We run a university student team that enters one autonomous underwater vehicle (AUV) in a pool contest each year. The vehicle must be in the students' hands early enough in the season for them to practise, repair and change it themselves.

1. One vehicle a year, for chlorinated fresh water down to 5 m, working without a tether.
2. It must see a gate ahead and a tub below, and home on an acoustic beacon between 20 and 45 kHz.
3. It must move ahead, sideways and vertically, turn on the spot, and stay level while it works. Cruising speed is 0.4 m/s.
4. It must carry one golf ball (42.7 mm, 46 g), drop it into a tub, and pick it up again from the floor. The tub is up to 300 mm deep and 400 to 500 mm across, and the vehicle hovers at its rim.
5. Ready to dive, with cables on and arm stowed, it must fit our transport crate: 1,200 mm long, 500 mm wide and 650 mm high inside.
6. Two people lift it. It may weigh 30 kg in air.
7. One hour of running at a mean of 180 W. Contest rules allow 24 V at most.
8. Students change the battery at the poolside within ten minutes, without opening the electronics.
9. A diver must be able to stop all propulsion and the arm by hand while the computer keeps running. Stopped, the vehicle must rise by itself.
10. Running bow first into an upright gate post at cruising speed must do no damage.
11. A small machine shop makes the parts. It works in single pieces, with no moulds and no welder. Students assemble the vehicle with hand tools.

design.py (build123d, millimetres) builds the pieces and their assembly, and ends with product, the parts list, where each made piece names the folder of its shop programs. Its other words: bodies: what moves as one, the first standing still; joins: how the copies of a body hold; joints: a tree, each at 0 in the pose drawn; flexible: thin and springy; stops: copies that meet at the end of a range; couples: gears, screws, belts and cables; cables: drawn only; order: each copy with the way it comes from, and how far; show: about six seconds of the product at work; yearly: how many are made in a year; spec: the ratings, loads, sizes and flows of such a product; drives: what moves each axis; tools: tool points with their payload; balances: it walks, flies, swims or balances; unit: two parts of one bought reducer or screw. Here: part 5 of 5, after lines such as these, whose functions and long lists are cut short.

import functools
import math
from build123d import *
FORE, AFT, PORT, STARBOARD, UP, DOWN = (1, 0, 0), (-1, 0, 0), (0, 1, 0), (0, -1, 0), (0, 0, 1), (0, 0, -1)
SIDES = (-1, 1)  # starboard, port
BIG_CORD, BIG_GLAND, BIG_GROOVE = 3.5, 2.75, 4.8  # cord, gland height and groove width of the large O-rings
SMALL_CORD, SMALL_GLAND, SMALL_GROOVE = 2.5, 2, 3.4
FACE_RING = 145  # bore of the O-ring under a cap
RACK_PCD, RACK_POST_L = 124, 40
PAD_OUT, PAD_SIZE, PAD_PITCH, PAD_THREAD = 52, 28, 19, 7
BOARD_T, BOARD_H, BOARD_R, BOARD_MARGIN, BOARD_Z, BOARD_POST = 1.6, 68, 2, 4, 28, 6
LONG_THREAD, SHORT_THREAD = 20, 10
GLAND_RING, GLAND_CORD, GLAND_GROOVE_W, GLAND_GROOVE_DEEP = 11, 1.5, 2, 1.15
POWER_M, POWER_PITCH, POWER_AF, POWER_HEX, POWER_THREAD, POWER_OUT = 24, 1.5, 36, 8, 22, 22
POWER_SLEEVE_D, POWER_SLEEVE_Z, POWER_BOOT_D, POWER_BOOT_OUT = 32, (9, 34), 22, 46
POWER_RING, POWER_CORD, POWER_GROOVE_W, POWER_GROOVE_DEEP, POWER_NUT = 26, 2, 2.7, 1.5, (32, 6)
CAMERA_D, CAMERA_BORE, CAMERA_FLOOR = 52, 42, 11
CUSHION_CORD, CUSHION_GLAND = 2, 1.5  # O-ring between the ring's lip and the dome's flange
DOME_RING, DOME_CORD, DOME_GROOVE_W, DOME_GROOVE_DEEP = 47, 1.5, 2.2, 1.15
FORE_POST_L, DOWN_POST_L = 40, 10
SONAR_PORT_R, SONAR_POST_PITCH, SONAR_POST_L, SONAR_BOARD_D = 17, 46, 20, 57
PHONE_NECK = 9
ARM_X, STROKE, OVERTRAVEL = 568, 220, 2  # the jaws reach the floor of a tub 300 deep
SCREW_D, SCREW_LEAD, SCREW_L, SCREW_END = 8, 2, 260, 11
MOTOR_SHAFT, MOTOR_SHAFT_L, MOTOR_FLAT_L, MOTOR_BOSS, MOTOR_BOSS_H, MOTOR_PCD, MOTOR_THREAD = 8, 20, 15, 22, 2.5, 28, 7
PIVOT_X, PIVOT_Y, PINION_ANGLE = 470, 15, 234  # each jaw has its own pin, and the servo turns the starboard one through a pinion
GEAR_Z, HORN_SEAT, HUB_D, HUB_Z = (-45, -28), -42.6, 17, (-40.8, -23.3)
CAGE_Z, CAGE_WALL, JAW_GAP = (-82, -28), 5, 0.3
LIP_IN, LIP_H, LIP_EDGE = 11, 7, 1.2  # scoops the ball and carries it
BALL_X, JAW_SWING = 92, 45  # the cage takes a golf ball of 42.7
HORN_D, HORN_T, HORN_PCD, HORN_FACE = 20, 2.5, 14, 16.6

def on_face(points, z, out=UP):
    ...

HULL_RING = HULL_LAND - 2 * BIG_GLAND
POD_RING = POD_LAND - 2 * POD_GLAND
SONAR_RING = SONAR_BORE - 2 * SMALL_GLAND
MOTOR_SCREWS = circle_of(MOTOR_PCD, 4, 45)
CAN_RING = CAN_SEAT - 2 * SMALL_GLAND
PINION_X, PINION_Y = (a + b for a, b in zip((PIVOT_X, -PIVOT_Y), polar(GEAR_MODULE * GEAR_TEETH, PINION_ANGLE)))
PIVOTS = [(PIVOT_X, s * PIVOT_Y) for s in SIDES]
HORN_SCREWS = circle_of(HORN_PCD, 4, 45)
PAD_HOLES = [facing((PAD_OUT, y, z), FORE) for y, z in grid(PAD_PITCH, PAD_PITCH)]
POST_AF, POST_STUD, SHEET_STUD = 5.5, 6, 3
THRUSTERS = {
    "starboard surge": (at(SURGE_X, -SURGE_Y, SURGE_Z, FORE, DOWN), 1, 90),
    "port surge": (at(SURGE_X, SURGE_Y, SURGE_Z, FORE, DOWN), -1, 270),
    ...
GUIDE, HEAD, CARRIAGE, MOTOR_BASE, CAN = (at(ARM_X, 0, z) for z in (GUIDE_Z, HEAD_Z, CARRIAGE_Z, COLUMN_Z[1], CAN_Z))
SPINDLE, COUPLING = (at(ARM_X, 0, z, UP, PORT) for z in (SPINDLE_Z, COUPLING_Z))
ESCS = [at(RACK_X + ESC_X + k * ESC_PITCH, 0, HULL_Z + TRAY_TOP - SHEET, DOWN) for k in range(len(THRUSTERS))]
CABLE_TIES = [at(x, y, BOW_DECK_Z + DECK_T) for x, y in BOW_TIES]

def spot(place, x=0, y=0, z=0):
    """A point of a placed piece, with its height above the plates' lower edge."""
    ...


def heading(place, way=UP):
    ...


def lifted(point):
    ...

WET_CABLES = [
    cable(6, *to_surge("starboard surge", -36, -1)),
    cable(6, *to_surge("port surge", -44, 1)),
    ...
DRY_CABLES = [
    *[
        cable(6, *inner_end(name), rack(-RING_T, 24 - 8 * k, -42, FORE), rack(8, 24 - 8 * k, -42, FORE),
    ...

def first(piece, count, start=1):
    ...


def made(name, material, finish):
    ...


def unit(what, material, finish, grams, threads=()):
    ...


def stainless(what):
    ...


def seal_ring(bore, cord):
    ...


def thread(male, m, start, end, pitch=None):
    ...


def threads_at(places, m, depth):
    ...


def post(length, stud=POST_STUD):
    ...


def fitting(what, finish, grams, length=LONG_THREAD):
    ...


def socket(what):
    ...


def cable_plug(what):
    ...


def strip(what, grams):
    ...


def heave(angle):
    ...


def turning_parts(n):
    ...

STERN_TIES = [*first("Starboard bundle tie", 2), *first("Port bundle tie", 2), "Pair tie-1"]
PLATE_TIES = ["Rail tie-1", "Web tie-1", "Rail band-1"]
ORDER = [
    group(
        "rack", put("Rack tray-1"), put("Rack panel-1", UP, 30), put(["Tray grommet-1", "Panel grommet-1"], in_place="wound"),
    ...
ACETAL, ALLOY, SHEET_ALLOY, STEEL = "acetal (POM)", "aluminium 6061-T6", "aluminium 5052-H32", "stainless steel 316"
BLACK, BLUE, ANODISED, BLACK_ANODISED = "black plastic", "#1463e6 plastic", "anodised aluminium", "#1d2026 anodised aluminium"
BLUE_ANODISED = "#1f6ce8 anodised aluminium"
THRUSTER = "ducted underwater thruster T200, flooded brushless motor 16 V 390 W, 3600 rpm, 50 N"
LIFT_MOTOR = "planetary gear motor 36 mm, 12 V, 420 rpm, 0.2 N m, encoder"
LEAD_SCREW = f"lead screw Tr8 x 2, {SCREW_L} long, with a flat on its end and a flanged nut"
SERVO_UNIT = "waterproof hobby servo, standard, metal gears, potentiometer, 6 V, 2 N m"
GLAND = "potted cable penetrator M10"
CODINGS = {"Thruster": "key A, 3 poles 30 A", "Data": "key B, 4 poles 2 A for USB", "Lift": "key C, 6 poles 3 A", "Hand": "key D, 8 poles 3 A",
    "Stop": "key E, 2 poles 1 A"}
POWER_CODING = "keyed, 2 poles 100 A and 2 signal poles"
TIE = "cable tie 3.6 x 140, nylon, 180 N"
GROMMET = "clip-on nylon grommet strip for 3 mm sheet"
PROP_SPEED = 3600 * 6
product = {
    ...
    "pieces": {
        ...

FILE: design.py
        **made("Gripper plate", ALLOY, BLACK_ANODISED), **made("Driven jaw", "PA12", BLACK), **made("Idler jaw", "PA12", BLACK),
        **made("Servo pinion", "PA12", BLACK),

        "Thruster duct": unit(THRUSTER, "PC", BLACK, 125, threads_at(PAD_HOLES, 3, PAD_THREAD)),
        "Thruster base": unit(THRUSTER, "PC", BLACK, 16),
        "Thruster nose": unit(THRUSTER, "PC", BLACK, 24),
        "Thruster stator": unit(THRUSTER, "epoxy-coated electrical steel and copper", "copper", 55),
        "Thruster bush": unit(THRUSTER, ACETAL, "white plastic", 0.2),
        "Thruster rotor": unit(THRUSTER, "stainless steel and coated magnets", "stainless steel", 66),
        "Thruster collar": unit(THRUSTER, STEEL, "stainless steel", 2.3),
        "Right propeller": unit(THRUSTER, "PC", "#16305a plastic", 15),
        "Left propeller": unit(THRUSTER, "PC", "#16305a plastic", 15),
        "Speed controller": unit("brushless speed controller (ESC) 30 A, 7 to 26 V, reversing, on thermal tape", "FR4 and aluminium", BLACK, 26),
        "Battery": unit("lithium polymer battery pack 4S 14.8 V 16 Ah, AS150 plug, with thermistor", "lithium polymer cells",
            "dark grey plastic", 1290),
        "Battery guard": unit("battery protection module 4S, overcurrent cut-off at 80 A, AS150 inlet, with balancer, thermistor and switch inputs",
            "FR4", "green", 45),
        "Main fuse": unit("bolt-down fuse 80 A 32 V in a covered holder", "PA6-GF30", BLACK, 16),
        "Main switch": fitting("sealed rotary switch M10, 26 V 5 A", "#b52a22 anodised aluminium", 16),
        "Arm relay": unit("solid-state relay, DC, 10 A, input 12 V", "PBT-GF30", BLACK, 14),
        "Battery pad": unit("self-adhesive cellular rubber sheet 2 mm", "foam", "black rubber", 4),
        "Battery strap": {**unit("hook-and-loop strap 20 mm", "nylon webbing", "black fabric", 4), "flexible": True},
        "Contactor": unit("sealed power relay 100 A, coil 12 V 2 W", "PBT-GF30", BLACK, 58),
        "Current sensor": unit("Hall current sensor 150 A with a through hole, 5 V, analogue", "PBT-GF30", "blue plastic", 14),
        "Converter": unit("potted step-down converter module, fused, 12 V 5 A and 5 V 5 A out", "aluminium and epoxy", "aluminium", 55),
        "Vision computer": unit("single-board computer module 5 V 10 W with heat sink", "FR4", "green", 70),
        "Inertial unit": unit("inertial measurement unit (IMU) with magnetometer, 5 V, I2C", "aluminium", "#b52a22 anodised aluminium", 15),
        "Leak probe": unit("leak sensor pad, self-adhesive", "FR4", "blue plastic", 1),
        "Camera": unit("USB board camera module 5 V 1 W, M12 lens", "FR4 and glass", BLACK, 12),
        "Sampler": unit("four-channel sampling and signal processor module 5 V, USB", "FR4", "blue plastic", 9),
        "Hydrophone": unit("potted ceramic hydrophone 20 to 45 kHz, M6 neck", "polyurethane and ceramic", "black rubber", 9,
            [thread(True, 6, (0, 0, 0), (0, 0, PHONE_NECK), 1)]),
        "Fore dome": unit("acrylic dome window 52 mm, plain flange 58, long skirt", "acrylic", "clear", 46),
        "Down dome": unit("acrylic dome window 52 mm, plain flange 58", "acrylic", "clear", 24),
        **{f"{name} socket": socket(coding) for name, coding in CODINGS.items()},
        **{f"{name} plug": cable_plug(coding) for name, coding in CODINGS.items()},
        "Power socket": unit(f"underwater bulkhead connector M24, {POWER_CODING}", ALLOY, BLACK_ANODISED, 75,
            [thread(True, POWER_M, (0, 0, a), (0, 0, b), POWER_PITCH) for a, b in ((0, -POWER_THREAD), (POWER_HEX, POWER_OUT))]),
        "Power plug": unit(f"moulded underwater cable plug with locking sleeve, {POWER_CODING}", "acetal (POM) and polyurethane", BLACK, 36,
            [thread(False, POWER_M, (0, 0, POWER_SLEEVE_Z[0]), (0, 0, POWER_OUT), POWER_PITCH)]),
        "Power nut": unit("thin lock nut M24 x 1.5 for a bulkhead connector", ALLOY, BLACK_ANODISED, 7,
            [thread(False, POWER_M, (0, 0, 0), (0, 0, POWER_NUT[1]), POWER_PITCH)]),
        **{name: strip(TIE, 0.5) for name in ("Starboard bundle tie", "Port bundle tie")},
        "Cable tie": strip(TIE, 0.4), "Pair tie": strip(TIE, 0.4), "Pod tie": strip("cable tie 3.6 x 450, nylon, 180 N", 2),
        "Lead tie": strip("cable tie 2.5 x 100, nylon, 80 N", 0.1),
        **{name: {**strip(TIE, grams), "finish": "white plastic"} for name, grams in (("Rail tie", 0.5), ("Web tie", 0.6), ("Loom tie", 0.3))},
        "Rail band": {**unit("hook-and-loop strap 38 mm", "nylon webbing", "#9cc8f5 fabric", 3), "flexible": True},
        "Cable clip": unit("P-clip for 8 mm cable, 12 wide, hole for M5, A4, dipped in PVC", STEEL, "black plastic", 4),
        "Switch splice": unit("cast-resin cable splice 16 x 26, waterproof", "polyurethane", "black rubber", 6),
        "Tray grommet": strip(GROMMET, 3), "Panel grommet": strip(GROMMET, 2), "Carrier grommet": strip(GROMMET, 1),
        "Penetrator": fitting(GLAND, BLACK_ANODISED, 12),
        "Short penetrator": fitting(GLAND + ", short", ANODISED, 10, SHORT_THREAD),
        "Vent valve": fitting("vent plug and pressure relief valve M10", "#2456b8 anodised aluminium", 12),
        "Depth sensor": fitting("pressure sensor 2 bar, MS5837, supply 5 V, I2C at 3.3 V, M10", "#b52a22 anodised aluminium", 11),
        "Stop switch": fitting("magnetic stop switch with pull-off key, M10, potted on a lead", "red plastic", 20),
        "Reed switch": unit("sealed reed limit switch, flange mount 23 x 14 x 6, worked by a magnet", "PA6-GF30", BLACK, 2),
        "Lift gearbox": unit(LIFT_MOTOR, "steel and zinc", "steel", 150, threads_at(on_face(MOTOR_SCREWS, 0), 3, MOTOR_THREAD)),
        "Lift motor": unit(LIFT_MOTOR, "zinc steel", "grey zinc steel", 140),
        "Lift shaft": unit(LIFT_MOTOR, "steel C45", "steel", 11),
        "Lead screw": unit(LEAD_SCREW, STEEL, "stainless steel", 85),
        "Lead nut": unit(LEAD_SCREW, ACETAL, BLACK, 2),
        "Shaft seal": unit("rotary shaft seal 8 x 22 x 6, pressure type for 5 bar, stainless spring, nbr", "rubber NBR", "black rubber", 4.6),
        "Bearing outer ring": {"bought": "BEARING 6900"},
        "Bearing inner ring": {"bought": "BEARING 6900"},
        "Rod bush": unit("flanged plain bush 10 x 12 x 10, flange 18, plastic", ACETAL, "dark grey plastic", 0.7),
        "Jaw bush": unit("flanged plain bush 8 x 10 x 5.5, flange 15, plastic", ACETAL, "dark grey plastic", 0.4),
        "Thrust washer": unit("thrust washer 14 x 26 x 1.5, plastic", ACETAL, "dark grey plastic", 0.8),
        "Servo case": unit(SERVO_UNIT, "aluminium", ANODISED, 62),
        "Servo output": unit(SERVO_UNIT, STEEL, "stainless steel", 1.2),
        "Servo horn": unit(SERVO_UNIT, "aluminium", ANODISED, 3, threads_at(on_face(HORN_SCREWS, HORN_FACE), 3, HORN_T)),
        "Jaw pin": unit("shoulder screw 8 x 20, M6, ISO 7379, A4", STEEL, "stainless steel", 15, [thread(True, 6, (0, 0, -2.6), (0, 0, -11))]),
        "Magnet": {"bought": "MAGNET 6x3"},
        "Hull liner": unit("self-adhesive rubber strip 12 x 2", "rubber EPDM", "black rubber", 15),
        "Pod liner": unit("self-adhesive rubber strip 12 x 2", "rubber EPDM", "black rubber", 10),
        "Hull O-ring": seal_ring(HULL_RING, BIG_CORD),
        "Cap O-ring": seal_ring(FACE_RING, BIG_CORD),
        "Pod O-ring": seal_ring(POD_RING, SMALL_CORD),
        "Power O-ring": seal_ring(POWER_RING, POWER_CORD),
        "Dome O-ring": seal_ring(DOME_RING, DOME_CORD),
        "Cushion O-ring": seal_ring(CAMERA_D, CUSHION_CORD),
        "Penetrator O-ring": seal_ring(GLAND_RING, GLAND_CORD),
        "Sonar O-ring": seal_ring(SONAR_RING, SMALL_CORD),
        "Can O-ring": seal_ring(CAN_RING, SMALL_CORD),
        "Long standoff": post(RACK_POST_L), "Board standoff": post(BOARD_POST, SHEET_STUD), "Sonar standoff": post(SONAR_POST_L),
        "Camera standoff": post(DOWN_POST_L),
        **{name: unit(f"T-slot nut for profile 20, slot 6, M{m}, A4", STEEL, "stainless steel", 2, [thread(False, m, (0, 0, 1), (0, 0, -3.5))])
            for name, m in (("Slot nut", 5), ("Reed slot nut", 3))},
        **{name: unit("large washer ISO7093 M5, 15 x 1, A4", STEEL, "stainless steel", 1.2)
            for name in ("Float washer", "Block washer", "Grip washer")},
        **{name: unit("large washer M5, 15 x 1, anodised aluminium", ALLOY, BLUE_ANODISED, 0.4)
            for name in ("Frame washer", "Shelf washer", "Weight washer")},
        "Grille washer": unit("large washer ISO7093 M3, 9 x 0.8, A4", STEEL, "stainless steel", 0.35),
        **{name: stainless(what) for what, names in {
            "ISO7380 M5x12": ["Rod screw with thread lock", "Stop screw with thread lock"],
            "ISO7380 M5x20": ["Bracket screw", "Cleat screw"],
            "ISO7380 M5x16": ["Bar screw", "Hydrophone plate screw"],
            "ISO7380 M5x25": ["Frame screw with locking patch", "Shelf screw", "Stand screw", "Bumper screw with locking patch"],
            "ISO7380 M5x30": ["Block screw", "Grip screw"],
            "ISO7380 M5x40": ["Column screw"],
            "ISO7380 M5x50": ["Aft float screw"],
            "ISO4762 M5x110": ["Port weight screw"],
            "ISO4762 M5x80": ["Fore float screw"],
            "ISO4762 M5x65": ["Starboard weight screw"],
            "ISO4762 M5x30": ["Clamp screw"],
            "ISO7380 M4x12": ["Tray screw"],
            "ISO4762 M5x16": ["Carriage screw with thread lock"],
            "ISO4762 M4x25": ["Base screw"],
            "ISO4762 M4x50": ["Handle screw"],
            "ISO7380 M3x6": ["Board screw", "Rack screw with thread lock", "Fuse screw", "Servo screw with thread lock"],
            "ISO7380 M3x8": ["Reed screw with thread lock"],
            "ISO7380 M3x20": ["Grille screw with locking patch"],
            "ISO4762 M3x5": ["Locking screw"],
            "ISO4762 M3x8": ["Sonar screw"],
            "ISO4762 M3x10": ["Motor screw with thread lock", "Lead nut screw with locking patch", "Carrier screw with locking patch"],
            "ISO4762 M3x12": ["Thruster screw with locking patch", "Deck screw with locking patch", "Cap screw", "Carrier post screw",
                "Horn screw with thread lock"],
            "ISO4762 M3x16": ["Ring screw", "Dome screw"],
            "ISO4026 M4x5": ["Spindle screw with thread lock"],
            "ISO4026 M4x8": ["Coupling screw with thread lock"],
            "ISO7089 M3": ["Servo washer"],
            "ISO7040 M6": ["Jaw lock nut"],
            "ISO7040 M5": ["Lock nut"],
            "ISO4035 M6": ["Hydrophone nut"],
            "ISO4035 M10": ["Penetrator nut", "Stop nut"],
            "ISO2338 3x8": ["Dowel"],
        }.items() for name in names},
    },
    "bodies": {
        "frame": ["Starboard side plate-1"],
        **{f"{name} rotor": turning_parts(n + 1) for n, name in enumerate(THRUSTERS)},
        "lead screw": ["Lift shaft-1", "Spindle-1", "Bearing inner ring-1", "Coupling-1", "Thrust washer-1", "Lead screw-1",
            "Spindle screw with thread lock-1", *first("Coupling screw with thread lock", 2)],
        "carriage": [
            "Carriage-1", "Lead nut-1", "Magnet-1", "Gripper plate-1", "Servo case-1", "Lead tie-2",
            *first("Jaw pin", 2), *first("Jaw lock nut", 2), *first("Servo washer", 4),
            *first("Lead nut screw with locking patch", 4), *first("Guide rod", 2), *first("Carriage screw with thread lock", 2),
            *first("Rod screw with thread lock", 2), *first("Servo screw with thread lock", 4),
        ],
        "pinion": ["Servo pinion-1", "Servo output-1", "Servo horn-1", *first("Horn screw with thread lock", 4)],
        "driven jaw": ["Driven jaw-1", *first("Jaw bush", 2)],
        "idler jaw": ["Idler jaw-1", *first("Jaw bush", 2, 3)],
    },
    # The pod's nose and the magnet are bonded with epoxy and the bearing with retaining compound; the other "glue" is the adhesive backing or
    # thermal tape that the part is sold with, and a grommet's "clamp" is the spring of its own lips
    "joins": [
        *[[f"Hull liner-{n}", "Hull tube-1", "glue"] for n in (1, 2)], *[[f"Pod liner-{n}", "Pod tube-1", "glue"] for n in (1, 2)],
        *[[f"{name} clamp-{n}", f"{name} liner-{n}", "clamp"] for name in ("Hull", "Pod") for n in (1, 2)],
        ["Sensor stand-1", "Sonar can-1", "clamp"], ["Sensor stand-1", "Fore camera body-1", "clamp"],
        ["Pod nose-1", "Pod tube-1", "glue"],
        *[[esc, "Rack tray-1", "glue"] for esc in first("Speed controller", len(ESCS))],
        ["Leak probe-1", "Hull tube-1", "glue"], ["Leak probe-2", "Pod cap-1", "glue"], ["Battery pad-1", "Carrier plate-1", "glue"],
        *[[strap, held, "tie"] for strap in first("Battery strap", 2) for held in ("Battery-1", "Carrier plate-1")],
        *[[f"Rod bush-{n}", "Guide block-1", "press"] for n in range(1, 5)],
        *[[f"Jaw bush-{n}", "Driven jaw-1" if n < 3 else "Idler jaw-1", "press"] for n in range(1, 5)],
        ["Shaft seal-1", "Motor base-1", "press"], ["Bearing outer ring-1", "Motor base-1", "glue"], ["Bearing inner ring-1", "Spindle-1", "press"],
        ["Dowel-1", "Motor base-1", "press"],
        ["Magnet-1", "Carriage-1", "glue"],
        *[[tie, "Stern deck-1", "tie"] for tie in STERN_TIES],
        *[[tie, "Bow deck-1", "tie"] for tie in first("Cable tie", len(CABLE_TIES))],
        *[[tie, "Starboard side plate-1", "tie"] for tie in PLATE_TIES],
        ["Lead tie-1", "Hydrophone plate-1", "tie"], ["Lead tie-2", "Gripper plate-1", "tie"], ["Pod tie-1", "Pod tube-1", "tie"],
        ["Tray grommet-1", "Rack tray-1", "clamp"], ["Panel grommet-1", "Rack panel-1", "clamp"], ["Carrier grommet-1", "Carrier plate-2", "clamp"],
    ],
    "joints": [
        *[{"name": name, "type": "hinge", "on": "frame", "moves": f"{name} rotor", "at": lifted(spot(place)), "axis": list(heading(place))}
            for name, (place, _, _) in THRUSTERS.items()],
        {"name": "lift", "type": "slide", "on": "frame", "moves": "carriage", "at": lifted(spot(CARRIAGE)), "axis": list(UP),
            "range": [-STROKE, OVERTRAVEL]},
        {"name": "lead screw", "type": "hinge", "on": "frame", "moves": "lead screw", "at": lifted(spot(SPINDLE)), "axis": list(UP)},
        {"name": "jaws", "type": "hinge", "on": "carriage", "moves": "pinion", "at": lifted((PINION_X, PINION_Y, GEAR_Z[1])), "axis": list(UP),
            "range": [0, JAW_SWING]},
        *[{"name": name, "type": "hinge", "on": "carriage", "moves": name, "at": lifted((*pivot, GEAR_Z[1])), "axis": list(UP),
            "range": sorted((0, s * JAW_SWING))} for name, pivot, s in zip(("driven jaw", "idler jaw"), PIVOTS, SIDES)],
    ],
    # The reed switches end the lift's travel 1 mm short of these stops. The jaws shut on each other, and open as far as the servo is set to turn.
    "stops": [{"joint": "lift", "at": OVERTRAVEL, "between": ["Carriage-1", "Head block-1"]},
        {"joint": "lift", "at": -STROKE, "between": ["Carriage-1", "Rod bush-1"]}],
    "couples": [
        {"follows": "lead screw", "drive": "lift", "ratio": -360 / SCREW_LEAD, "between": ["Lead screw-1", "Lead nut-1"], "unit": True},
        {"follows": "driven jaw", "drive": "jaws", "ratio": -1, "between": ["Driven jaw-1", "Servo pinion-1"]},
        {"follows": "idler jaw", "drive": "driven jaw", "ratio": -1, "between": ["Idler jaw-1", "Driven jaw-1"]},
    ],
    "drives": [
        *[{"joint": name, "by": [f"Thruster stator-{n + 1}", f"Thruster rotor-{n + 1}"], "rated": 0.3, "peak": 0.6, "speed": PROP_SPEED}
            for n, name in enumerate(THRUSTERS)],
        {"joint": "lift", "by": ["Lift gearbox-1", "Lift shaft-1"], "rated": 50, "peak": 150, "speed": 13},  # the bridge's current limit sets the peak
        {"joint": "jaws", "by": ["Servo case-1", "Servo output-1"], "rated": 0.7, "peak": 2, "speed": 300},
    ],

    "tools": [{"on": "Driven jaw-1", "at": lifted((PIVOT_X + BALL_X, -LIP_IN, CAGE_Z[0] + LIP_EDGE)), "payload_kg": 0.046}],
    # Rail 14.8 V, 75 A at most: battery, its guard (which the main switch on the pod turns on), 80 A main fuse, two leads of 10 mm2 in one keyed plug,
    # current sensor, contactor, bolted inlets of the power board, seven 30 A fuses and XT60 plugs, seven 30 A speed controllers, and three cores
    # of 1.5 mm2 to each thruster. A thruster takes 24 A at full thrust; the controller reads the current sensor and cuts all back to hold 75 A.
    # Should that fail, the guard cuts off at 80 A and the fuse backs it up; the board's inlets bear 85 A, plug and contactor 100 A.
    # Rail 12 V, 5 A: the converter, fed ahead of the contactor; controller board, contactor coil, and through the arm relay the arm board.
    # Rail 6 V, 3 A: step-down stage of the arm board; the servo, through the servo cable.
    # Rail 5 V, 5 A: the converter; vision computer, and through its USB ports both cameras and the sonar can's sampler.
    # Lift motor: bridge of the arm board, limited to 1.5 A; its encoder comes back in the same cable. The reed switches share the hand's plug.
    # Controller board: seven pulse lines, inertial unit, depth sensor, current sensor, serial link to the computer, I2C link to the arm board, and
    # both leak probes, the pod's through the signal poles of the battery's plug; on a leak it drives the vehicle up.
    # Hydrophones: one coaxial lead each to the acoustic board, then the sampler.
    # Stop: the magnetic switch lies in series with the contactor's coil and the arm relay's input, so pulling its key cuts thrusters and arm
    # and leaves the computer running.
    "cables": WET_CABLES + DRY_CABLES,
    "order": ORDER,
    "show": [
        {"move": {"starboard surge": 1080, "port surge": -1080, **heave(540)}, "seconds": 1.2, "steady": True},
        {"move": {"bow sway": 900, "stern sway": -900, **heave(1080), "jaws": JAW_SWING}, "seconds": 1, "steady": True},
        {"move": {"lift": -STROKE, **heave(1800)}, "seconds": 1.5},
        {"move": {"jaws": 0}, "seconds": 0.7},
        {"move": {"lift": 0, **heave(720), "starboard surge": 2160, "port surge": -2160}, "seconds": 1.6},
    ],
    # With its cables the vehicle is about 0.3 kg lighter than the fresh water that it displaces, so it rises when it is stopped.
    # It is built for a pool; 180 W is the mean of a run.
    "spec": {"grams": 22800, "depth_m": 5, "ip": 68, "volts": 14.8, "watts": 180, "run_hours": 1, "use": "wet"},
}
